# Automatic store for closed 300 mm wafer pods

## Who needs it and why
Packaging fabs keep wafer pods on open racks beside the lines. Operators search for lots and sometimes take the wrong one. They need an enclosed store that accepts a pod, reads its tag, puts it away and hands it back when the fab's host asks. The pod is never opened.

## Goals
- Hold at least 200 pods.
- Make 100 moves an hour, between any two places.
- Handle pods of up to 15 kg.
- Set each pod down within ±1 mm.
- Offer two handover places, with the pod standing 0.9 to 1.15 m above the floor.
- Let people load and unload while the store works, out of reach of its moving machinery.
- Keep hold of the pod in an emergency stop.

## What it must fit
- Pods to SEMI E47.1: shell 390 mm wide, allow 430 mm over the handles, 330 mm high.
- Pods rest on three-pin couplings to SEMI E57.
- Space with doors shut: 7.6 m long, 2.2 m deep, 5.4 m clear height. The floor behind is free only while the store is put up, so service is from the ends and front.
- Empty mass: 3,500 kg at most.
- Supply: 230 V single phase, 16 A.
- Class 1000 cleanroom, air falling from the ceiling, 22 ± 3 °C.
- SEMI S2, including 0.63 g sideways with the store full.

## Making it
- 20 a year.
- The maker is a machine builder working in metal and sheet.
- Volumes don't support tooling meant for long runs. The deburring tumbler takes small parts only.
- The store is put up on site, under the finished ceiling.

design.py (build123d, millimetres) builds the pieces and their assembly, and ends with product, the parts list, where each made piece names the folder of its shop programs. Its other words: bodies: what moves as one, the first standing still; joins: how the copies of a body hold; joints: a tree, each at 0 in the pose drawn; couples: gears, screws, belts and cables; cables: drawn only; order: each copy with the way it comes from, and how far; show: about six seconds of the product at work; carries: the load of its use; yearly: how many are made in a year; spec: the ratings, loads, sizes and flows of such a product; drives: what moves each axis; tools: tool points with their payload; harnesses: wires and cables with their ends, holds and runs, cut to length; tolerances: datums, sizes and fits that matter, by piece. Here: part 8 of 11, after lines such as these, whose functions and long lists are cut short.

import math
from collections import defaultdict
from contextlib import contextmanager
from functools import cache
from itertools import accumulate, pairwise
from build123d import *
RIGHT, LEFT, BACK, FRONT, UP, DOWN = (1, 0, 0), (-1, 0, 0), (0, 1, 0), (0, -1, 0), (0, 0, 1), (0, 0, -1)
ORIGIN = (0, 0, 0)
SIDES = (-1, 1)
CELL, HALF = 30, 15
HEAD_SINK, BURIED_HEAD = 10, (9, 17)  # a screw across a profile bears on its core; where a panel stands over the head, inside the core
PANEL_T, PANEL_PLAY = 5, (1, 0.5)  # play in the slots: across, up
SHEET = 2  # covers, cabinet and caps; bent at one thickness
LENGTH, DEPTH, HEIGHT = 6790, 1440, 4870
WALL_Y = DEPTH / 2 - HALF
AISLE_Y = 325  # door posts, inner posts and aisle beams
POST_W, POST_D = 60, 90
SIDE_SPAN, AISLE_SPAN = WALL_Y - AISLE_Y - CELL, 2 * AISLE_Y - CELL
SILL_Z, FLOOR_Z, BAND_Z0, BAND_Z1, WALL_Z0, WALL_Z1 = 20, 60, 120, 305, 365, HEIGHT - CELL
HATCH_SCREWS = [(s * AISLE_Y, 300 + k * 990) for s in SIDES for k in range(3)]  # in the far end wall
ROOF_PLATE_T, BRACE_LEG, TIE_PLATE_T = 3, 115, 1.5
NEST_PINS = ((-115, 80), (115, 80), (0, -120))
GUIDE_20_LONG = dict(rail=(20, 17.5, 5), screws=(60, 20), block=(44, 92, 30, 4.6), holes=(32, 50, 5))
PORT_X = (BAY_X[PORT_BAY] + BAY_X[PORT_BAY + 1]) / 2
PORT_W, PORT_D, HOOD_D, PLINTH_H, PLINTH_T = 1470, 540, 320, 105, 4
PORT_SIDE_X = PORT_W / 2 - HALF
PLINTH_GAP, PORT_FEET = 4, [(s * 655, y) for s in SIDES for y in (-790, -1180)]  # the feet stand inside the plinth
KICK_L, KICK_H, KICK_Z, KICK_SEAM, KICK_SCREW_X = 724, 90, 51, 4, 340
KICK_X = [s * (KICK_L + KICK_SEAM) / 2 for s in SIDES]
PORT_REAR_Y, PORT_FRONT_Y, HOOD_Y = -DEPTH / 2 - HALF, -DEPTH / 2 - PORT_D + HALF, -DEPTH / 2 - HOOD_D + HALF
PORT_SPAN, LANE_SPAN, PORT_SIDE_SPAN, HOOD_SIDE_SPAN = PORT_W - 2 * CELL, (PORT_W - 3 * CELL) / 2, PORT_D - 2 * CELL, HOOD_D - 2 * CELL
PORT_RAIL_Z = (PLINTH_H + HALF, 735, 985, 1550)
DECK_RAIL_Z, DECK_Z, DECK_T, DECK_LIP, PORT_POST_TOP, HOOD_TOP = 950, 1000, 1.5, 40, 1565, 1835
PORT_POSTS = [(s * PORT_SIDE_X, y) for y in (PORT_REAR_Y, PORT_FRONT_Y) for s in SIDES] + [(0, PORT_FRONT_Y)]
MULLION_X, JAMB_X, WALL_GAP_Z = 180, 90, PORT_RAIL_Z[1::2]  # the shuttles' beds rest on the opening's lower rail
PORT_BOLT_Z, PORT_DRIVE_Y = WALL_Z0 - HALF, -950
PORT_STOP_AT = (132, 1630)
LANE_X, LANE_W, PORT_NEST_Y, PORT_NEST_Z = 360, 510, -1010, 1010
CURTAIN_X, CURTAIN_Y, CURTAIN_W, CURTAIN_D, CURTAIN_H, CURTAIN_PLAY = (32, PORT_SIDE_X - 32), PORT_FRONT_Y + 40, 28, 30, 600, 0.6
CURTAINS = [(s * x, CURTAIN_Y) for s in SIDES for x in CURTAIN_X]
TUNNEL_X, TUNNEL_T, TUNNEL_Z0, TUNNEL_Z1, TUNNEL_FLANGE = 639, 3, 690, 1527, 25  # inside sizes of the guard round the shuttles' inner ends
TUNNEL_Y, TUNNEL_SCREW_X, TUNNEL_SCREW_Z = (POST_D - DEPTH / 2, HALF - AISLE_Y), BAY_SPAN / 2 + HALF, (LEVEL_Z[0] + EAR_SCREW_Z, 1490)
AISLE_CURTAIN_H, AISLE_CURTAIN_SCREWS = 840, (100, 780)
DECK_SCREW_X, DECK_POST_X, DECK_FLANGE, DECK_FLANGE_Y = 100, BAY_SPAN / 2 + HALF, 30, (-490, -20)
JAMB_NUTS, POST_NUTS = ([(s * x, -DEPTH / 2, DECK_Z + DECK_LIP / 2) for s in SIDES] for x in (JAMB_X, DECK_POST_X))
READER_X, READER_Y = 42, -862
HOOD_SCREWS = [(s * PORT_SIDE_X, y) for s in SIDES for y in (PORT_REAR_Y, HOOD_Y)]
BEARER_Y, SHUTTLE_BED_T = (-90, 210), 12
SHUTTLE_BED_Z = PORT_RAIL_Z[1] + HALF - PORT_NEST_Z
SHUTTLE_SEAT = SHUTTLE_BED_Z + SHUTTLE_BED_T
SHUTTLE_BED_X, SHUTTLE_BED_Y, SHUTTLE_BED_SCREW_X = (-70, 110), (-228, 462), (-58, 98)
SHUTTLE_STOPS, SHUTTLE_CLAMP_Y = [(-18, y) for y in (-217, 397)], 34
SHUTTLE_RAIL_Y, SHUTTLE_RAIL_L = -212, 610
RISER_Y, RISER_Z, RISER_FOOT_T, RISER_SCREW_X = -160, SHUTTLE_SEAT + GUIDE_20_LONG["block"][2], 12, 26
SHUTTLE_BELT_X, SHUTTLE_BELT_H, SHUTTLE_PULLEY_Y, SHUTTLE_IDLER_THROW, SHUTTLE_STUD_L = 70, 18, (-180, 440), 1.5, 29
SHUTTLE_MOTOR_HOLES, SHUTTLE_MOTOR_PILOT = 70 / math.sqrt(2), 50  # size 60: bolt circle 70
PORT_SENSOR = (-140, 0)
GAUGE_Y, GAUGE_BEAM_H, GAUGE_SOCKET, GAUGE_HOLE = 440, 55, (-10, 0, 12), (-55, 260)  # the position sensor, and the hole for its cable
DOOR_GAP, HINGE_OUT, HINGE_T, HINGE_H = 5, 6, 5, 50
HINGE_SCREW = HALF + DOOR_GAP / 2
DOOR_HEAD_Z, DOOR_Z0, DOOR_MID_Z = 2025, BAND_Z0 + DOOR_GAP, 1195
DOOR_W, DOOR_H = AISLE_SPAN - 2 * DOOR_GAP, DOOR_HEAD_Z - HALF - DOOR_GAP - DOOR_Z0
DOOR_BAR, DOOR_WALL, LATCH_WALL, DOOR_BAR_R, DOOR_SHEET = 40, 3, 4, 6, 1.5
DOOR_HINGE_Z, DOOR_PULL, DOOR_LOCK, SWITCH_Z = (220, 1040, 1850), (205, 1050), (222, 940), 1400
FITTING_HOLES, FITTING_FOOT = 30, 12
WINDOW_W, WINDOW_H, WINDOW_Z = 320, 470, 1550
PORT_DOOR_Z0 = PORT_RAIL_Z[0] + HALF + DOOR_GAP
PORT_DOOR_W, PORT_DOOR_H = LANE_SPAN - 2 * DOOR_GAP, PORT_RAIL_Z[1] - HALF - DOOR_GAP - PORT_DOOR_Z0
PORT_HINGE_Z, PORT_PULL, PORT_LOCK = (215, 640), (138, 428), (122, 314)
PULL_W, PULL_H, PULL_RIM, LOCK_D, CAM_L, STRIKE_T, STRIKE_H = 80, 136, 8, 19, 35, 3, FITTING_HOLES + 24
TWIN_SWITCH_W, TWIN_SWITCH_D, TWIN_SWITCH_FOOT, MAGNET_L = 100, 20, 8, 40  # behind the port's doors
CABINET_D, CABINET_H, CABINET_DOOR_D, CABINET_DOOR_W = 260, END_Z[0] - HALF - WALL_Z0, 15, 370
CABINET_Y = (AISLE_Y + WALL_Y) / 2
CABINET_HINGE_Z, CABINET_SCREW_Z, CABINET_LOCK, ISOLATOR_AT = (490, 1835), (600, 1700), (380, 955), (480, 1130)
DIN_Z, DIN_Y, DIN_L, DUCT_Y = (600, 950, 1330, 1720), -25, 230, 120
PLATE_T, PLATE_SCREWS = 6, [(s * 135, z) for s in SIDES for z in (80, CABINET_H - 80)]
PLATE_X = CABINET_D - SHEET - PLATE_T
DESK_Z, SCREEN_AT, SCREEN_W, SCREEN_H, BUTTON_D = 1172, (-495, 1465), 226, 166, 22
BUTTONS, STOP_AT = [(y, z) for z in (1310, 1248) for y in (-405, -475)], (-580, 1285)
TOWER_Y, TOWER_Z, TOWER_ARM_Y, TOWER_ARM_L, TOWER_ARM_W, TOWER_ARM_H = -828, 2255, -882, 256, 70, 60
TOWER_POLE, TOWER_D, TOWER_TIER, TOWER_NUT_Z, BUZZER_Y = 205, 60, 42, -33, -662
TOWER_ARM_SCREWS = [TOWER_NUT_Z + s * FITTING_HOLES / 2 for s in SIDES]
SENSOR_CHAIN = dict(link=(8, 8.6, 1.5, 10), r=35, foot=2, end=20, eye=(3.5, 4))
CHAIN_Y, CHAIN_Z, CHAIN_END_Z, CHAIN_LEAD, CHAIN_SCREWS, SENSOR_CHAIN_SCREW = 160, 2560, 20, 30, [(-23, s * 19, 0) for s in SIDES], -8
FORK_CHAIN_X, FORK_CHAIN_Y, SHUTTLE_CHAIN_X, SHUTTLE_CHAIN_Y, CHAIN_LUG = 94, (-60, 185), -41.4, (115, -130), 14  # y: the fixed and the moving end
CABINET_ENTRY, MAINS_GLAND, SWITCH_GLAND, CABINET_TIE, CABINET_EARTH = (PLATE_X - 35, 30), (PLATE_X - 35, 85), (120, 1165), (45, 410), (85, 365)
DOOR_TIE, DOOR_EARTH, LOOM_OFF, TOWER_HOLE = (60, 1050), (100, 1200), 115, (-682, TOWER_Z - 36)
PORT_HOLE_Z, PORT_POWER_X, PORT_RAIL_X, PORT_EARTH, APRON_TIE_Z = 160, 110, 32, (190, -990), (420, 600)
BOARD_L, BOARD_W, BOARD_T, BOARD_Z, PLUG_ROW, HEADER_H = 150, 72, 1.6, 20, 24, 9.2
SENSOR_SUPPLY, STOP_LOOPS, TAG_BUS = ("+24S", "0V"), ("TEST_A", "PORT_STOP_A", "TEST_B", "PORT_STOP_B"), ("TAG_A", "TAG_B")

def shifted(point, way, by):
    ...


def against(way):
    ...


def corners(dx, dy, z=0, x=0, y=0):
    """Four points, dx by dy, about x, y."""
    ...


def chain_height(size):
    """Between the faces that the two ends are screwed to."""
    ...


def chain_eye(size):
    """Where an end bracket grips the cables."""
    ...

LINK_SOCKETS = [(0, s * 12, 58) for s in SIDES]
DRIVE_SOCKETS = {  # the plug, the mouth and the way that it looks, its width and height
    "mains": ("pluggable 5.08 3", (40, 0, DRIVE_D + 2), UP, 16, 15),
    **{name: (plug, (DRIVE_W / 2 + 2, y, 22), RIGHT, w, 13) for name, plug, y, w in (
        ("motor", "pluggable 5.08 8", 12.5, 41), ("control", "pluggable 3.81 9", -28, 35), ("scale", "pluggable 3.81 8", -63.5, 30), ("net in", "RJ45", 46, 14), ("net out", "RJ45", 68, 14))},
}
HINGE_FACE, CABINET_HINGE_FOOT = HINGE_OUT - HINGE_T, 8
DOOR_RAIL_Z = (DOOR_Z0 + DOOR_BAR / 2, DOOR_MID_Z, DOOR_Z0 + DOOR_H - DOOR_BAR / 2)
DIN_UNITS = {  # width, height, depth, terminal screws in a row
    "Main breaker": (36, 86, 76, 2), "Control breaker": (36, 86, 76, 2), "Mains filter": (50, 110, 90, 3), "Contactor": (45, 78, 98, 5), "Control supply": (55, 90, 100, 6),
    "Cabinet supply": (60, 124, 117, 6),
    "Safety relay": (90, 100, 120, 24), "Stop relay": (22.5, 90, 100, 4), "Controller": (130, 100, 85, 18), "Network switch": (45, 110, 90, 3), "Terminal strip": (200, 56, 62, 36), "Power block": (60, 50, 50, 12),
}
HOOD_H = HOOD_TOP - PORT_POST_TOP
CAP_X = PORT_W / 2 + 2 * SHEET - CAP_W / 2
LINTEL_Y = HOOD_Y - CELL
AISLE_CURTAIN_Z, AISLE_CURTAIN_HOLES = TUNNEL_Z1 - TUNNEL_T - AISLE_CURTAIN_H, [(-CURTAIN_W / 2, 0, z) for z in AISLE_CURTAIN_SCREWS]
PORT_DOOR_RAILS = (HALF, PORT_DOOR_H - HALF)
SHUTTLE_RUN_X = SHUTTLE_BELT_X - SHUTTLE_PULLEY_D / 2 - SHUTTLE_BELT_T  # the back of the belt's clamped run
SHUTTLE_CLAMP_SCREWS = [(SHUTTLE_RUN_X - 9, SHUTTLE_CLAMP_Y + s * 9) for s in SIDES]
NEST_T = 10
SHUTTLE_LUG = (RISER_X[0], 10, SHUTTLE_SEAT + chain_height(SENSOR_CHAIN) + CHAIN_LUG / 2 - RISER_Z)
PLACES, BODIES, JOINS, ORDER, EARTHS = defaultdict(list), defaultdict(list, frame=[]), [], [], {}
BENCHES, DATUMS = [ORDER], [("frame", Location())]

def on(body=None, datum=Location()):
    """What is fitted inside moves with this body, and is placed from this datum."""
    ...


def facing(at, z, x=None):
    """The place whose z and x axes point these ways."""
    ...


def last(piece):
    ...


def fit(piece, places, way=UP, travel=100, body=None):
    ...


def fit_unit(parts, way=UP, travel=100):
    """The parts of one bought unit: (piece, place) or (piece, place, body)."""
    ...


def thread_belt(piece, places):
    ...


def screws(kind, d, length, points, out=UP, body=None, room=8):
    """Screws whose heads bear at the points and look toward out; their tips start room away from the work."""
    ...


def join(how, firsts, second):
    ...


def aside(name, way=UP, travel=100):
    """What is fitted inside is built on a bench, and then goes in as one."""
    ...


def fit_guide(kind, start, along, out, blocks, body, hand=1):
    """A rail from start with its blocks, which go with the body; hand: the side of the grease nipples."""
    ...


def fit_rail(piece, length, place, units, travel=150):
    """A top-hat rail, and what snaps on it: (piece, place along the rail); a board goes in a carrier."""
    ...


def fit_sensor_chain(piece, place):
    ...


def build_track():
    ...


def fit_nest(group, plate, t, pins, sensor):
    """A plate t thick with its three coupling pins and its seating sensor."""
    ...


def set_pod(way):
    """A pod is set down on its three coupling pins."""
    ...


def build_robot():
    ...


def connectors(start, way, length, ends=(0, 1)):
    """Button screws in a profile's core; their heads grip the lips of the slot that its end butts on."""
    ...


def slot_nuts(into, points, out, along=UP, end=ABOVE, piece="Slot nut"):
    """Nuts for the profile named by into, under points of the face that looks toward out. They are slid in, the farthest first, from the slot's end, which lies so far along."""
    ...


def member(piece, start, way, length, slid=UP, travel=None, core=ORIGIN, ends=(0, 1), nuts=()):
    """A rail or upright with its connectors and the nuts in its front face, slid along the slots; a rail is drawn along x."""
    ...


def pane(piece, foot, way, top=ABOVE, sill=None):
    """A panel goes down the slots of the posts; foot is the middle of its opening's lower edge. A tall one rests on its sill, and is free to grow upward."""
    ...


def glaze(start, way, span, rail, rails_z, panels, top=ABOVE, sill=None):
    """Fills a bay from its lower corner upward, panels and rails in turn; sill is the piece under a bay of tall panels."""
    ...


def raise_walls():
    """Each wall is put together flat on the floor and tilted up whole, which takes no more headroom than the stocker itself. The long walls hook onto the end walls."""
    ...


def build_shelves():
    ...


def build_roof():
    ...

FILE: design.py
def build_shuttle(n):
    """From the pod's axis at the operator's end."""
    drive, idler = ((SHUTTLE_BELT_X, y, SHUTTLE_SEAT + SHUTTLE_BELT_H) for y in SHUTTLE_PULLEY_Y)
    flange = facing((*drive[:2], SHUTTLE_BED_Z), DOWN, LEFT)
    with aside(f"shuttle {n}", [(0, 12, 0), (0, 0, 450), (0, -900, 0)]):
        fit("Shuttle bed", [(0, 0, SHUTTLE_BED_Z)])
        fit_guide("Shuttle", (0, SHUTTLE_RAIL_Y, SHUTTLE_SEAT), BACK, UP, [(0, RISER_Y, SHUTTLE_SEAT)], f"shuttle {n}")
        fit("Shuttle stop", [(x, y, SHUTTLE_SEAT) for x, y in SHUTTLE_STOPS])
        fit_unit([("Shuttle motor case", flange), ("Shuttle motor shaft", flange, f"shuttle pulley {n}")], DOWN)
        screws("Cap", 5, 20, corners(SHUTTLE_MOTOR_HOLES, SHUTTLE_MOTOR_HOLES, SHUTTLE_BED_Z - 8, *drive[:2]), DOWN)
        with on(f"shuttle pulley {n}", Pos(drive)):
            fit("Shuttle pulley", [ORIGIN])
            screws("Set", 4, 6, [(12, 0, -11.5)], RIGHT)
        fit_unit([("Shuttle idler stud", (*idler[:2], SHUTTLE_SEAT)), ("Shuttle idler", idler, f"shuttle idler {n}")])
        screws("Cap", 6, 40, [(idler[0] + SHUTTLE_IDLER_THROW, idler[1], SHUTTLE_SEAT + SHUTTLE_STUD_L)])
        thread_belt("Shuttle belt", [drive])
        fit("Position sensor", [(0, GAUGE_Y, SHUTTLE_SEAT)])
        fit_sensor_chain("Sensor chain", facing((SHUTTLE_CHAIN_X, SHUTTLE_CHAIN_Y[0], SHUTTLE_SEAT), UP, FRONT))
        with on(f"shuttle {n}"):
            fit("Shuttle belt clamp", [(SHUTTLE_RUN_X, RISER_Y + SHUTTLE_CLAMP_Y, RISER_Z)])
            fit("Shuttle riser", [(0, RISER_Y, RISER_Z)])
            screws("Cap", 5, 18, corners(*GUIDE_20_LONG["holes"][:2], RISER_Z + RISER_FOOT_T, 0, RISER_Y))
            screws("Cap", 4, 20, [(x, RISER_Y + y, RISER_Z + RISER_FOOT_T) for x, y in SHUTTLE_CLAMP_SCREWS])
            fit("Shuttle chain end", [facing((SHUTTLE_CHAIN_X, SHUTTLE_CHAIN_Y[1], SHUTTLE_SEAT + chain_height(SENSOR_CHAIN)), DOWN, FRONT)])
            screws("Button", 3, 8, [(SHUTTLE_LUG[0] - 2, RISER_Y + SHUTTLE_LUG[1], RISER_Z + SHUTTLE_LUG[2])], LEFT)
    screws("Button", 6, 30, [(x, y, SHUTTLE_BED_Z - CELL + HEAD_SINK) for x, y in zip(SHUTTLE_BED_SCREW_X, BEARER_Y)], DOWN, room=HALF)
    with on(f"shuttle {n}"):
        fit_nest(f"port nest {n}", "Port nest", NEST_T, NEST_PINS, PORT_SENSOR)
        screws("Flat", 6, 20, [(s * RISER_SCREW_X, RISER_Y - 6, 0) for s in SIDES])


def fit_button(piece, at, out, t):
    """A 22 mm device in a wall t thick, and its nut."""
    fit(piece, [facing(at, out)], out, 60)
    fit("Button nut", [facing(shifted(at, out, -t), against(out))], against(out), 45)


def fit_emergency_stop(backing, at, out, across):
    fit(backing, [facing(at, out, across)], out)
    fit_button("Emergency stop", shifted(at, out, 2), out, PANEL_T + 2)


def fit_tunnel():
    """From the port's middle."""
    with aside("tunnel", [(0, 20, 0), (0, 0, HEIGHT)]):
        fit("Port tunnel", [ORIGIN])
        for s in SIDES:
            fit("Aisle curtain", [facing((s * (TUNNEL_X - CURTAIN_W / 2), -AISLE_Y, AISLE_CURTAIN_Z), UP, (-s, 0, 0))], BACK)
            screws("Button", 5, 10, [(s * (TUNNEL_X + TUNNEL_T), -AISLE_Y, AISLE_CURTAIN_Z + z) for z in AISLE_CURTAIN_SCREWS], (s, 0, 0))
    screws("Button", 6, 12, [(s * TUNNEL_SCREW_X, TUNNEL_Y[0] + TUNNEL_T, z) for s in SIDES for z in TUNNEL_SCREW_Z], BACK)


def build_port():
    """From the port's middle."""
    top, side_y = HOOD_TOP + CELL, PORT_FRONT_Y + HALF

    def side_rails(piece, z):
        """Both side rails at one height, for a group that has a cross member between them."""
        for s in SIDES:
            fit(piece, [facing((s * PORT_SIDE_X, side_y, z), UP, BACK)], FRONT, PORT_D)
            connectors((s * PORT_SIDE_X, side_y, z), BACK, PORT_SIDE_SPAN)

    fit("Port plinth", [(0, -DEPTH / 2, 0)])
    fit("Port foot", [(x, y, 0) for x, y in PORT_FEET], DOWN, 150)
    fit("Port foot nut", [(x, y, PLINTH_H) for x, y in PORT_FEET])
    fit("Kick plate", [(x, -DEPTH / 2 - PORT_D, KICK_Z) for x in KICK_X], FRONT)
    screws("Button", 4, 8, [(x + s * KICK_SCREW_X, -DEPTH / 2 - PORT_D - SHEET, KICK_Z) for x in KICK_X for s in SIDES], FRONT)
    for piece, (x, y) in zip(["Port rear post"] * 2 + ["Port front post"] * 2, PORT_POSTS):
        post, = fit(piece, [(x, y, PLINTH_H)])
        if y == PORT_REAR_Y:
            slot_nuts(post, [(x, -DEPTH / 2, PORT_BOLT_Z)], BACK, UP, HOOD_TOP, "Small slot nut")
    screws("Button", 6, 20, [(x, y, PLINTH_H - PLINTH_T) for x, y in PORT_POSTS[:-1]], DOWN)
    member("Port foot rail", (-PORT_SPAN / 2, PORT_FRONT_Y, PORT_RAIL_Z[0]), RIGHT, PORT_SPAN, travel=top)
    fit("Port middle post", [(*PORT_POSTS[-1], PLINTH_H + CELL)])
    screws("Button", 6, 50, [(*PORT_POSTS[-1], PLINTH_H - PLINTH_T)], DOWN)
    fit("Servo drive", [Location((s * LANE_X, PORT_DRIVE_Y, PLINTH_H), 90) for s in SIDES])
    fit_rail("Din rail", DIN_L, Pos(PORT_RAIL_X, PORT_DRIVE_Y, PLINTH_H), (("Port board", -PORT_RAIL_X), ("Power block", PORT_POWER_X - PORT_RAIL_X)))
    EARTHS["port"], = screws("Button", 4, 6, [(*PORT_EARTH, PLINTH_H)])
    fascia = [(s * DECK_SCREW_X, PORT_FRONT_Y - HALF, DECK_RAIL_Z + HALF) for s in SIDES]
    for s, nut in zip(SIDES, fascia):
        member("Lane rail", (s * HALF, PORT_FRONT_Y, PORT_RAIL_Z[1]), (s, 0, 0), LANE_SPAN, travel=top - PORT_RAIL_Z[1])
        pane("Strip panel", (s * LANE_X, PORT_FRONT_Y, PORT_RAIL_Z[1] + HALF), RIGHT, top)
        member("Deck rail", (s * HALF, PORT_FRONT_Y, DECK_RAIL_Z), (s, 0, 0), LANE_SPAN, travel=top - DECK_RAIL_Z, core=(0, 0, -HALF), nuts=[nut])
    hang_port_doors()
    for s in SIDES:
        member("Port side rail", (s * PORT_SIDE_X, side_y, PORT_RAIL_Z[0]), BACK, PORT_SIDE_SPAN, travel=top)
        glaze((s * PORT_SIDE_X, side_y, PORT_RAIL_Z[0] + HALF), BACK, PORT_SIDE_SPAN, None, (), ["Low port panel"], top)
    with aside("bearer frame", UP, top - PORT_RAIL_Z[1]):
        for y in BEARER_Y:
            member("Shuttle bearer", (-PORT_SPAN / 2, PORT_NEST_Y + y, PORT_RAIL_Z[1]), RIGHT, PORT_SPAN, BACK, PORT_D)
            if y == BEARER_Y[0]:
                side_rails("Bearer rail", PORT_RAIL_Z[1])
                fit("Catch tray", [(0, PORT_NEST_Y + y + HALF, PORT_RAIL_Z[1])], BACK, PORT_D)
    for n, s in enumerate(SIDES, 1):
        glaze((s * PORT_SIDE_X, side_y, PORT_RAIL_Z[1] + HALF), BACK, PORT_SIDE_SPAN, "Port side rail", PORT_RAIL_Z[2:3], ("Middle port panel", "Top port panel"), top)
        with on(datum=Pos(s * LANE_X, PORT_NEST_Y, PORT_NEST_Z)):
            build_shuttle(n)
    with aside("deck", UP, top - DECK_RAIL_Z):
        fit("Port deck", [(0, -DEPTH / 2, DECK_Z)])
        fit("Tag reader", [Location((s * READER_X, READER_Y, DECK_Z + DECK_T), 90 - 90 * s) for s in SIDES])
        screws("Button", 4, 8, [(s * READER_X, READER_Y + k * 40, DECK_Z) for s in SIDES for k in SIDES], DOWN)
    screws("Button", 6, 10, [shifted(p, FRONT, DECK_T) for p in fascia], FRONT)
    fit("Light curtain", [facing((x, y, PORT_POST_TOP - CURTAIN_H), UP, (math.copysign(LANE_X, x) - x, 0, 0)) for x, y in CURTAINS])
    with aside("lintel frame", UP, HOOD_H + 100):
        member("Lintel", (-PORT_SPAN / 2, LINTEL_Y, PORT_POST_TOP - CELL), RIGHT, PORT_SPAN, core=(0, 0, HALF))
        side_rails("Lintel rail", PORT_RAIL_Z[3])
        fit("Pod sensor", [(s * LANE_X, LINTEL_Y, PORT_POST_TOP - 2 * CELL) for s in SIDES], DOWN)
        for s in SIDES:
            member("Hood post", (s * PORT_SIDE_X, HOOD_Y, PORT_POST_TOP), UP, 0, BACK, HOOD_D, ends=(0,))
    for piece, x in (("Left cap", -CAP_X), ("Middle cap", 0), ("Right cap", CAP_X)):
        fit(piece, [(x, PORT_FRONT_Y, PORT_POST_TOP)])
    fit("Port cover", [(0, PORT_FRONT_Y, PORT_POST_TOP + SHEET)])
    screws("Button", 6, 20, [(x, y, PORT_POST_TOP + 2 * SHEET) for x, y in (*PORT_POSTS[2:], (0, LINTEL_Y))])
    screws("Button", 5, 10, [(x, y, PORT_POST_TOP + 2 * SHEET) for x, y in CURTAINS])
    foot = PORT_POST_TOP + CELL
    rails = [(-PORT_SPAN / 2, HOOD_Y, z) for z in (PORT_POST_TOP + HALF, HOOD_TOP - HALF)]
    with aside("hood front", UP, HOOD_H + CELL):
        fit("Hood rail", rails[:1])
        pane("Hood middle panel", (0, HOOD_Y, foot), RIGHT, top)
        for s in SIDES:
            member("Hood mullion", (s * MULLION_X, HOOD_Y, foot), UP, HOOD_H - 2 * CELL, (s, 0, 0), PORT_SPAN / 2)
            pane("Hood panel", (s * (MULLION_X + PORT_SIDE_X) / 2, HOOD_Y, foot), RIGHT, top)
        fit("Hood rail", rails[1:], RIGHT, PORT_W)
        for start in rails:
            connectors(start, RIGHT, PORT_SPAN)
        fit_emergency_stop("Stop plate", (PORT_STOP_AT[0], HOOD_Y - PANEL_T / 2, PORT_STOP_AT[1]), FRONT, RIGHT)
    for s in SIDES:
        glaze((s * PORT_SIDE_X, HOOD_Y + HALF, PORT_POST_TOP), BACK, HOOD_SIDE_SPAN, "Hood side rail", [HOOD_TOP - HALF], ["Hood side panel"], top)
    fit("Hood top", [(0, -DEPTH / 2, HOOD_TOP)])
    screws("Button", 6, 16, [(x, y, HOOD_TOP + ROOF_PLATE_T) for x, y in HOOD_SCREWS])


def fit_lock(door, x, inner_y, z, t, hand):
    """A cam lock in a wall t thick; the cam points to the hand's side."""
    seat = facing((x, inner_y, z), BACK, (hand, 0, 0))
    fit_unit([("Lock body", seat), ("Lock cam", seat, f"{door} lock")], BACK)
    fit("Lock bezel", [facing((x, inner_y - t, z), FRONT)], FRONT)


def fit_hinges(door, kind, hand, heights):
    for z in heights:
        pin = facing((-hand * DOOR_GAP / 2, -HINGE_OUT, z), (0, 0, hand), (hand, 0, 0))
        fit_unit([(f"{kind} base", pin), (f"{kind} leaf", pin, door)], FRONT)


@contextmanager
def hung(door, hand, hinges, seat):
    """What is fitted inside is a door, from its hinged edge: it reaches toward x = hand, its face is y = 0, and its hinge screws bear on y = seat."""
    with on(door), aside(door, FRONT):
        yield
    fit_hinges(door, "Hinge", hand, hinges)
    for s, body, y in zip(SIDES, ("frame", door), (CELL - BURIED_HEAD[1], seat)):
        screws("Cap", 5, y + HINGE_T, [(hand * (s * HINGE_SCREW - DOOR_GAP / 2), y, z) for z in hinges], BACK, body, CELL)


def fit_pull_and_lock(door, hand, piece, panel, t, pull, lock):
    """In a door's panel, t thick; pull and lock are (from the hinged edge, height)."""
    inner_y = HALF + PANEL_T / 2
    join("snap", fit(piece, [facing((hand * pull[0], inner_y - t, pull[1]), BACK, (hand, 0, 0))], FRONT), last(panel))
    fit_lock(door, hand * lock[0], inner_y, lock[1], t, hand)


def hang_port_doors():
    edge, back, span, top = PORT_SIDE_X - HALF - DOOR_GAP, PORT_FRONT_Y + HALF, PORT_DOOR_W - 2 * CELL, PORT_RAIL_Z[1] + CELL
    for door, hand in zip(("left port door", "right port door"), (1, -1)):
        across = (hand, 0, 0)
        with on(datum=Pos(-hand * edge, PORT_FRONT_Y - HALF)), hung(door, hand, PORT_HINGE_Z, CELL - BURIED_HEAD[1]):
            fit("Port hinge stile", [(hand * HALF, HALF, PORT_DOOR_Z0)])
            member("Port door rail", (hand * CELL, HALF, PORT_DOOR_Z0 + HALF), across, span, travel=top - PORT_DOOR_Z0)
            glaze((hand * CELL, HALF, PORT_DOOR_Z0 + CELL), across, span, "Port door rail", [PORT_DOOR_Z0 + PORT_DOOR_RAILS[1]], ["Port door panel"], top)
            fit("Port latch stile", [(hand * (PORT_DOOR_W - HALF), HALF, PORT_DOOR_Z0)], UP, top - PORT_DOOR_Z0)
            join("glue", fit("Door magnet", [facing((hand * (PORT_DOOR_W - HALF), CELL, PORT_LOCK[1]), BACK, UP)], UP, top - PORT_LOCK[1]), last("Port latch stile"))
            fit_pull_and_lock(door, hand, "Flush pull", "Port door panel", PANEL_T, *((edge - x, z) for x, z in (PORT_PULL, PORT_LOCK)))
    slot_nuts("Port middle post-1", [(0, back, PORT_LOCK[1])], BACK, UP, PORT_POST_TOP, "Double slot nut")
    fit("Port strike", [(0, back, PORT_LOCK[1])])
    fit("Port door switch", [(0, back + STRIKE_T, PORT_LOCK[1])])
    screws("Cap", 6, 20, [(0, back + STRIKE_T + TWIN_SWITCH_FOOT, PORT_LOCK[1] + s * FITTING_HOLES / 2) for s in SIDES], BACK)


def hang_service_door():
    fit("Door switch", [(CELL, AISLE_Y, SWITCH_Z)], FRONT, 200)
    screws("Cap", 6, 20, [(CELL + FITTING_FOOT, AISLE_Y, SWITCH_Z + s * FITTING_HOLES / 2) for s in SIDES], RIGHT)
    with on(datum=Location((0, -DOOR_W / 2, 0), -90)), hung("service door", -1, DOOR_HINGE_Z, DOOR_WALL):
        stiles = fit("Door hinge stile", [(-DOOR_BAR / 2, HALF, DOOR_Z0)])
        between = fit("Door rail", [(-DOOR_W / 2, HALF, z) for z in DOOR_RAIL_Z], LEFT)
        for sheet in ("Lower door panel", "Upper door panel"):
            between += fit(sheet, [facing((-DOOR_W / 2, HALF + (PANEL_T - DOOR_SHEET) / 2, 0), BACK, LEFT)], BACK)
        for stile in stiles + fit("Door latch stile", [(DOOR_BAR / 2 - DOOR_W, HALF, DOOR_Z0)], LEFT):
            join("weld", between, stile)  # MIG, the sheets in stitches from inside
        fit_pull_and_lock("service door", -1, "Door pull", "Lower door panel", DOOR_SHEET, *((DOOR_W / 2 + y, z) for y, z in (DOOR_PULL, DOOR_LOCK)))
    join("snap", fit("Riser duct", [(CELL, -AISLE_Y, 0)], RIGHT, 30), "Hinge post-1")
    fit("Door strike", [(CELL, AISLE_Y, DOOR_LOCK[1])], BACK, 150)
    screws("Button", 6, 12, [(CELL + STRIKE_T, AISLE_Y, DOOR_LOCK[1] + s * FITTING_HOLES / 2) for s in SIDES], RIGHT)
    with on("service door"):
        join("glue", fit("Door window", [facing((HALF + PANEL_T / 2, 0, WINDOW_Z), RIGHT, BACK)], RIGHT, 40), "Upper door panel-1")
        fit("Switch actuator", [(CELL, DOOR_W / 2 - HALF, SWITCH_Z)], RIGHT, 40)
        screws("Cap", 4, 16, [(CELL + FITTING_FOOT, DOOR_W / 2 - HALF, SWITCH_Z + s * FITTING_HOLES / 2) for s in SIDES], RIGHT)


DIN_ROWS = (
    (("Terminal strip", 0),),
    (("Main breaker", -78), ("Control breaker", -40), ("Mains filter", 6), ("Cabinet supply", 68)),
    (("Contactor", -70), ("Contactor", -20), ("Safety relay", 55)),
    (("Controller", -30), ("Network switch", 68)),
)


def fit_earth_stud(sheet, at, out):
    join("weld", fit("Earth stud", [facing(at, out)], out), sheet)
    fit("Earth nut", [facing(shifted(at, out, 1), out)], out)

def build_cabinet():
    with on(datum=Pos(0, CABINET_Y, WALL_Z0)):
        with aside("cabinet", LEFT, CABINET_D + 50):
            fit("Cabinet", [ORIGIN])
            fit_earth_stud("Cabinet-1", (CABINET_EARTH[0], SIDE_SPAN / 2 - SHEET, CABINET_EARTH[1]), FRONT)
            fit("Mounting plate", [(PLATE_X, 0, 0)], LEFT, CABINET_D)
            screws("Button", 6, 10, [(CABINET_D, y, z) for y, z in PLATE_SCREWS], RIGHT)
            join("glue", fit("Wiring duct", [(PLATE_X, DUCT_Y, 0)], LEFT, CABINET_D), "Mounting plate-1")
            for z, row in zip(DIN_Z, DIN_ROWS):
                fit_rail("Din rail", DIN_L, facing((PLATE_X, DIN_Y, z - WALL_Z0), LEFT, FRONT), row, CABINET_D)
        join("snap", fit("Cabinet entry", [(*CABINET_ENTRY, 0)], DOWN), "Cabinet-1")
        for gland, at, out in (("Mains gland", (*MAINS_GLAND, 0), DOWN), ("Switch gland", (SWITCH_GLAND[0], -SIDE_SPAN / 2, SWITCH_GLAND[1]), FRONT)):
            fit(gland, [facing(at, out)], out, 30)
            fit(f"{gland} nut", [facing(shifted(at, out, -SHEET), against(out))], against(out), 15)
        for s in SIDES:
            screws("Button", 6, 10, [(HALF, s * (SIDE_SPAN / 2 - SHEET), z - WALL_Z0) for z in CABINET_SCREW_Z], (0, -s, 0), room=40)
    edge = WALL_Y - HALF - DOOR_GAP
    with on(datum=Location((-CABINET_DOOR_D, edge, 0), -90)):
        with aside("cabinet door", [(-20, 0, 0), (0, -120, 0)]):  # the cam hooks behind the cabinet's lip
            with on("cabinet door"):
                fit("Cabinet door", [(0, 0, WALL_Z0)])
                rose = facing((edge - ISOLATOR_AT[0], 0, ISOLATOR_AT[1]), FRONT, RIGHT)
                fit_unit([("Isolator rose", rose), ("Isolator knob", rose, "isolator")], FRONT)
                fit("Isolator", [facing((edge - ISOLATOR_AT[0], SHEET, ISOLATOR_AT[1]), BACK, RIGHT)], BACK)
                fit_earth_stud("Cabinet door-1", (DOOR_EARTH[0], SHEET, DOOR_EARTH[1]), BACK)
                join("glue", fit("Tie mount", [facing((DOOR_TIE[0], SHEET, DOOR_TIE[1]), BACK, RIGHT)], BACK), "Cabinet door-1")
                fit_lock("cabinet door", edge - CABINET_LOCK[0], SHEET, CABINET_LOCK[1], SHEET, 1)
            fit_hinges("cabinet door", "Cabinet hinge", 1, CABINET_HINGE_Z)
            screws("Cap", 5, 8, [(HALF, SHEET, z) for z in CABINET_HINGE_Z], BACK, "cabinet door")
        screws("Flat", 6, 16, [(-HINGE_SCREW - DOOR_GAP / 2, CABINET_DOOR_D - CABINET_HINGE_FOOT, z) for z in CABINET_HINGE_Z], FRONT)


def build_operator_side():
    face = HALF - PANEL_T / 2
    with on(datum=facing((face, *SCREEN_AT), LEFT, FRONT)):
        fit_unit([("Screen case", ORIGIN), ("Screen glass", ORIGIN)])
        screws("Button", 4, 10, corners(SCREEN_W - 14, SCREEN_H - 14, -PANEL_T), DOWN)
    for piece, at in zip(("Start button", "Request button", "Reset button", "Halt button"), BUTTONS):
        fit_button(piece, (face, *at), LEFT, PANEL_T)
    fit_emergency_stop("Stop guard", (face, *STOP_AT), LEFT, FRONT)
    x = -TOWER_ARM_W / 2
    with aside("signal tower", LEFT):
        fit("Tower arm", [(x, TOWER_Y, TOWER_Z)])
        tiers = [(f"{colour} tier", (x, TOWER_Y, TOWER_Z + TOWER_POLE + k * TOWER_TIER)) for k, colour in enumerate(("Green", "Amber", "Red"), 1)]
        fit_unit([("Tower pole", (x, TOWER_Y, TOWER_Z)), *tiers])
        fit("Button nut", [facing((x, TOWER_Y, TOWER_Z - SHEET), DOWN)], DOWN)
        fit_button("Buzzer", (x, BUZZER_Y, TOWER_Z), UP, SHEET)
    screws("Button", 6, 10, [(-SHEET, -WALL_Y, TOWER_Z + z) for z in TOWER_ARM_SCREWS], LEFT)


def build_stocker():
    build_track()
    build_robot()
    raise_walls()
    build_operator_side()
    with on(datum=Pos(PORT_X, 0)):
        fit_tunnel()
        with aside("port", FRONT, HOOD_D):
            build_port()
        screws("Button", 6, 10, [shifted(p, FRONT, DECK_T) for p in JAMB_NUTS + POST_NUTS], FRONT)
        screws("Cap", 5, 80, [(s * PORT_SIDE_X, POST_D - DEPTH / 2 - BURIED_HEAD[1], PORT_BOLT_Z) for s in SIDES], BACK, room=CELL)
    hang_service_door()
    build_cabinet()
    build_shelves()
    build_roof()
    fit("Service hatch", [facing((LENGTH, 0, 0), RIGHT, UP)], RIGHT)
    screws("Button", 6, 14, [(LENGTH + PANEL_T, y, z) for y, z in HATCH_SCREWS], RIGHT)
    for n, s in enumerate(SIDES, 1):
        with on(f"pod {n + 1}", Pos(PORT_X + s * LANE_X, PORT_NEST_Y, PORT_NEST_Z)):
            set_pod([(0, 0, 30), (0, -600, 0)])


build_stocker()


# ================================================================ Wiring

# Supplies and what they feed:
#   230 V 16 A mains, 3 x 2.5 mm2 up from the raised floor: terminal strip, isolator, main breaker, filter.
#   230 V 16 A through both contactors, 2.5 mm2: the robot's four drives by the conductor rail, and the two shuttle drives.
#   230 V 4 A from the control breaker: the cabinet's 24 V supply, and by the rail's fourth pole the robot's.
#   24 V 4 A, the cabinet supply's first output, 57 W of 96: controller, safety relay, contactor coils, network switch, door switch, screen, buttons, tower, buzzer, fixed data link.
#   24 V 4 A, its second output, 38 W of 96: by the port board the shuttle drives' logic, and behind 1.5 A the curtains, readers and sensors.
#   24 V 4 A on the robot, by its board: the drives' logic and brakes, and behind 1.5 A the sensors and the moving data link.
#   Earth, each by a wire of its own: cabinet, cabinet door, floor frame, port plinth and drive box; the motors by their cables.
# Motors, each by one screened hybrid cable for power and brake, in which the encoder's pair is twisted and has a screen of its own:
#   travel 750 W on Servo drive-1; lift 1000 W on Servo drive-2; turn 200 W on Servo drive-3 and fork 100 W on Servo drive-4, through the lift's chain;
#   shuttles 200 W on Servo drive-5 and Servo drive-6.
# Inputs:
#   read heads, the lift's with its limit switch, to their drives; travel and fork sensors to the robot board; the port's sensors, readers and curtains to the port board;
#   each shuttle's position sensor on to its drive; buttons and pod sensors to the controller, the tag readers to its RS-485 port.
# Safety, two channels each, on 18 of the safety controller's 24 inputs:
#   Both emergency stops, the aisle's stop rope and the switches of service and port doors drop the contactors. The robot's stop relay drops with them and opens
#   the safe stop of its four drives: they brake on their resistors, take the torque off, short the windings and let the brakes fall in.
#   A lane's front curtain stops that lane's shuttle, by the safe stop of its drive; the other shuttle pushes with 70 N at most.
#   While the aisle curtain is clear, the robot is outside the tunnel, 950 or more from the port's face (ISO 13857: 850), and works on as pods are set down and taken.
#   Either front curtain broken together with the aisle curtain drops the contactors, whichever lane the fork is in. Only fork and lift move then: 0.1 s for the chain
#   and 0.1 s to brake ask for 400 (ISO 13855), and the front field lies 517 before the nest. The controller holds the fork back while a front curtain is broken.

HARNESSES = []
PLUGS = {"M8": 30, "M12": 40, "M17": 52, "RJ45": 22, "pluggable": 10}  # how far each stands out
STAND_OUT = {**PLUGS, "ferrule": 5, "ring": 11, "lead": 0, "open": 0}
COLOURS = {"PE": "green-yellow", "N": "blue", "L": "brown", "+24V": "brown", "+24S": "brown", "0V": "blue"}
MOTOR_CORES = ("U", "V", "W", "PE", "ENCODER+", "ENCODER-")
BRAKED_MOTOR_CORES = (*MOTOR_CORES, "BRAKE+", "BRAKE-")
SCALE_CORES = ("+24V", "0V", "A+", "A-", "B+", "B-", "INDEX")
MAINS, HEAVY, LIGHT, FINE = ("L.MOTION", "N.3", "PE"), "2.5 mm2 flex", "0.75 mm2", "0.5 mm2"
DRESSED_R, WIRE_R, SENSOR_R, DATA_R, CABLE_R = 9, 14, 18, 28, 45  # of the bends
POWER_H, SIGNAL_H, BOX_LOOM_H = 18, 42, (11, 8, 8)  # of the two layers of wires and of the robot's trunk at its ties, over a mounting plate


def to(x=None, y=None, z=None, **words):
    """The next point of a cable's way, from the datum; what is not given stays. Words name a hold there, or tell of the run through it.
    A hold by tape is a cable tie on an adhesive mount"""
    return {"to": [v if v is None else v + o for v, o in zip((x, y, z), DATUMS[-1][1].position)], **words}


def through_chain(size, fixed, moving):
    """From the strain relief at a chain's fixed end, round its bend, to that of its moving end."""
    first, second = (place_of(copy) * Pos(chain_eye(size)) for copy in (fixed, moving))
    crest = (second * Pos(CHAIN_LEAD + size["r"] - chain_eye(size)[0], 0, 0)).position
    across = Plane(first).z_dir * 2 * size["r"]
    return [{"to": first.position, "by": fixed}, *({"to": at, "r": size["r"], "chain": True} for at in (crest - across, crest)), {"to": second.position, "by": moving}]


def place_of(copy):
    piece, _, number = copy.rpartition("-")
    return PLACES[piece][int(number) - 1]


def listed(vector):
    return [round(v, 2) for v in vector]


class Harness:
    """A tree of ways. The first joins two ends; each further one runs from an end into the nearest way that lies already."""

    def __init__(self, name, after):
        self.form = {"name": name, "after": after, "ends": {}, "holds": {}, "runs": [], "wires": [], "cables": []}
        self.ways, self.springy, self.starts, self.pins = [], [], {}, defaultdict(list)

    def __enter__(self):
        return self

    def end(self, key, copy, by, at, out, row=None, pins=(), **more):
        """A plug or terminal, in its copy's coordinates; pins: its nets from pin 1 on, if they are fixed."""
        if by.split()[0] in PLUGS:
            more["fitted_in_place"] = True  # cables are threaded bare, and get field-wired plugs
        frame = Plane(place_of(copy))
        at, out, row = (v and frame.from_local_coords(v) - frame.origin * k for v, k in ((at, 0), (out, 1), (row, 1)))
        self.form["ends"][key] = {"on": copy, "by": by, "at": listed(at), "out": listed(out), **({"row": listed(row)} if row else {}), **more}
        self.starts[key], self.pins[key] = (at + out * STAND_OUT[by.split()[0]] + (row * 2.5 if "ring" in by else ORIGIN), out), list(pins)
        return key

    def board(self, copy, plugs, *refs):
        for ref in refs:
            self.end(ref, copy, "pluggable", (*plugs[ref][0], BOARD_T + HEADER_H), UP, pins=plugs[ref][1])
            self.form["ends"][ref] = {"board": copy, "ref": ref, "fitted_in_place": True, "keyed": "coding pins"}

    def drive(self, n, socket):
        plug, mouth, out, *_ = DRIVE_SOCKETS[socket]
        return self.end(f"drive {n} {socket}", f"Servo drive-{n}", plug, mouth, out, BACK, keyed="labels" if plug == "RJ45" else "coding pins")

    def terminals(self, key, copy, side, height, x=0, pitch=5, by="ferrule"):
        """A row of terminals, or a socket, in the upper or lower face of a unit on a top-hat rail."""
        more = {"pitch": pitch} if by == "ferrule" else {"keyed": "labels"}
        return self.end(key, copy, by, (x, side * DIN_UNITS[copy.rpartition("-")[0]][1] / 2, height), (0, side, 0), RIGHT, **more)

    def earth(self, key, copy, out, **more):
        """A ring terminal under a screw or nut; out is in the product's axes."""
        frame = Plane(place_of(copy))
        return self.end(key, copy, "ring M4" if "M4" in copy else "ring M6", ORIGIN, tuple(frame.to_local_coords(frame.origin + out)), UP, **more)

    def lay(self, key, *steps, r=WIRE_R, sweep=1, into=None):
        """A number goes straight on. A way that names no last end bends into the nearest one, or that from the end into: onward, or backward with sweep -1."""
        at, heading = self.starts[key]
        way = [{"at": at, "key": key}]
        for item in steps:
            if isinstance(item, str):
                back, out = self.starts[item]
                way += [{"at": back + out * r, "r": r}] * ((at - back).cross(out).length > 1) + [{"at": back, "key": item}]
            else:
                item = item if isinstance(item, dict) else {"to": at + heading * item}
                at = Vector(*(old if new is None else new for old, new in zip(at, item["to"])))
                heading = (at - way[-1]["at"]).normalized()
                way.append({"r": r, **item, "at": at})
        if "key" not in way[-1] or len(way) == 1:
            foot, fork = self.branch(at, sweep * r, [way for way in self.ways if into in (None, way[0]["key"])])
            way += [{"at": foot, "r": r}] * ((foot - at).length > 1) + [{"at": fork["at"], "key": fork["key"]}]
        for before, node, after in zip(way, way[1:], way[2:]):
            if {"tie", "by", "strip"} & set(node):
                self.hold(node, before["at"], after["at"])
        self.ways.append(way)

    def hold(self, node, before, after):
        along = max(((node["at"] - before).normalized(), (after - node["at"]).normalized()), key=lambda v: max(map(abs, v)))
        place = {"at": listed(node["at"]), "along": listed(along)}
        node["key"] = node.get("strip") or f"{'tie' if 'tie' in node else 'grip' if 'by' in node else 'fork'} {len(self.form['holds']) + 1}"
        if "strip" in node:
            self.form["ends"][node["key"]] = {"by": "strip", **place}
        else:
            self.form["holds"][node["key"]] = {**{word: node[word] for word in ("tie", "by", "on", "after") if word in node}, **place}

    def branch(self, at, shift, ways):
        """The nearest point of the ways, and the breakout that lies so far from it."""
        def nearest(way, k):
            a, b = way[k]["at"], way[k + 1]["at"]
            return a + (b - a) * min(max((at - a).dot(b - a) / (b - a).length ** 2, 0), 1)

        way, k = min(((way, k) for way in ways for k in range(len(way) - 1)), key=lambda leg: round((nearest(*leg) - at).length, 1))
        foot, marks = nearest(way, k), list(accumulate(((b["at"] - a["at"]).length for a, b in zip(way, way[1:])), initial=0))
        wanted = min(max(marks[k] + (foot - way[k]["at"]).length + shift, 10), marks[-1] - 10)
        for node, mark in sorted(zip(way, marks), key=lambda pair: abs(pair[1] - wanted)):
            if node.get("key") in self.form["holds"] and abs(mark - wanted - shift / 3) < 6 + abs(shift) / 2:
                return foot, node
        k = sum(mark <= wanted for mark in marks)
        a, b = way[k - 1], way[k]
        node = {"at": a["at"] + (b["at"] - a["at"]).normalized() * (wanted - marks[k - 1]), **({"duct": b["duct"]} if "duct" in b else {})}
        self.hold(node, a["at"], b["at"])
        way.insert(k, node)
        return foot, node

    def pin(self, key, net):
        """The next free pin that an end has for the net."""
        pins = self.pins[key]
        if net not in pins:
            pins.append(net)
        number = pins.index(net) + 1
        if key in self.starts:
            pins[number - 1] = None
        return str(number)

    def wires(self, size, a, b, nets, amps=0.05):
        self.form["wires"] += [[net, f"{a}.{self.pin(a, net)}", f"{b}.{self.pin(b, net)}", f"{size} {COLOURS.get(net.split('.')[0], 'grey')}", amps * (net != "PE")] for net in nets]

    def cable(self, kind, a, b, nets, amps=0.02, loaded=2, of=""):
        """The first cores carry the current; of."""
        cores = [[f"{of} {net}" if of and net not in COLOURS else net, self.pin(a, net.split(">")[0]), self.pin(b, net.split(">")[-1]), COLOURS.get(net.split(".")[0], "black"), amps if k < loaded else 0.01]
                 for k, net in enumerate(nets)]
        self.form["cables"].append({"kind": f"{len(nets)}x{kind} cable", "from": a, "to": b, "cores": cores})
        if "robot" in kind or len(nets) * float(kind.split()[0]) >= 2:
            self.springy.append(self.form["cables"][-1])

    def patch(self, a, b):
        self.form["cables"].append({"kind": "Cat6", "d": 5, "from": a, "to": b})

    def cut(self, run, far):
        """A run is as long as its lines and bends, and is dressed by hand unless stiff or springy cable lies in it outside a duct; far: the ends beyond it."""
        cables = [cable for cable in self.form["cables"] if (cable["from"] in far) != (cable["to"] in far)]
        wires = [net for net, a, b, *_ in self.form["wires"] if (a.rpartition(".")[0] in far) != (b.rpartition(".")[0] in far)]
        legs = [b["at"] - a["at"] for a, b in pairwise(run)]
        length, words, points = sum(leg.length for leg in legs), {word for node in run[1:] for word in node}, []
        how = {"in": node["duct"] for node, leg in zip(run[1:], legs) if "duct" in node and leg.length > 0.6 * length}
        if len(legs) > 1 and (how or not ({"loose", "chain"} & words or any(cable in self.springy for cable in cables))):
            how["dressed"] = True
        for node, a, b in zip(run[1:], legs, legs[1:]):
            half, u, v = max(math.radians(a.get_angle(b)) / 2, 0.001), a.normalized(), b.normalized()
            reach = min((node["r"] if cables else DRESSED_R) * math.tan(half), a.length, b.length)
            length -= 2 * reach * (1 - half / math.tan(half))
            crest = node["at"] + (v - u) * reach * math.tan(half / 2) / (2 * math.sin(half))
            points += [node["at"]] if "dressed" in how else [node["at"] - u * 1.5 * reach] * (a.length > 4 * reach > 60) + [crest] + [node["at"] + v * 1.5 * reach] * (b.length > 4 * reach > 60)
        if "chain" in words:
            how, points = {"chain": True}, []
        elif "in" not in how and len(cables + wires) > 1 and length > 90:
            how["cover"] = "spiral" if "loose" in words else "ties"
        self.form["runs"].append({"via": [run[0]["key"], math.ceil(length) if len(legs) > 1 else round(length + 0.1, 1), *map(listed, points), run[-1]["key"]], **how})

    def __exit__(self, *_):
        """Cuts each way into its runs."""
        def beyond(key, last):
            return {key}.union(*(beyond(run[k - 1]["key"], run) for run in runs for k in (0, 1) if run is not last and run[-k]["key"] == key))

        runs = [way[a:b + 1] for way in self.ways for a, b in pairwise(k for k, node in enumerate(way) if "key" in node)]
        for run in runs:
            self.cut(run, beyond(run[-1]["key"], run))
        HARNESSES.append(self.form)


def sensor_plug(harness, signal, copy, at, out, **more):
    """The pins of a three-pole M8 socket are numbered 1, 3 and 4."""
    return harness.end(signal, copy, "M8 3", at, out, pins=(*SENSOR_SUPPLY, signal), **more)


def data_link_ends(harness, copy):
    harness.end("link power", copy, "M12 4", LINK_SOCKETS[0], UP, pins=("+24S" if copy.endswith("2") else "+24V", None, "0V"), keyed="A-coded", after=copy)
    harness.end("link data", copy, "M12 4", LINK_SOCKETS[1], UP, keyed="D-coded", after=copy)
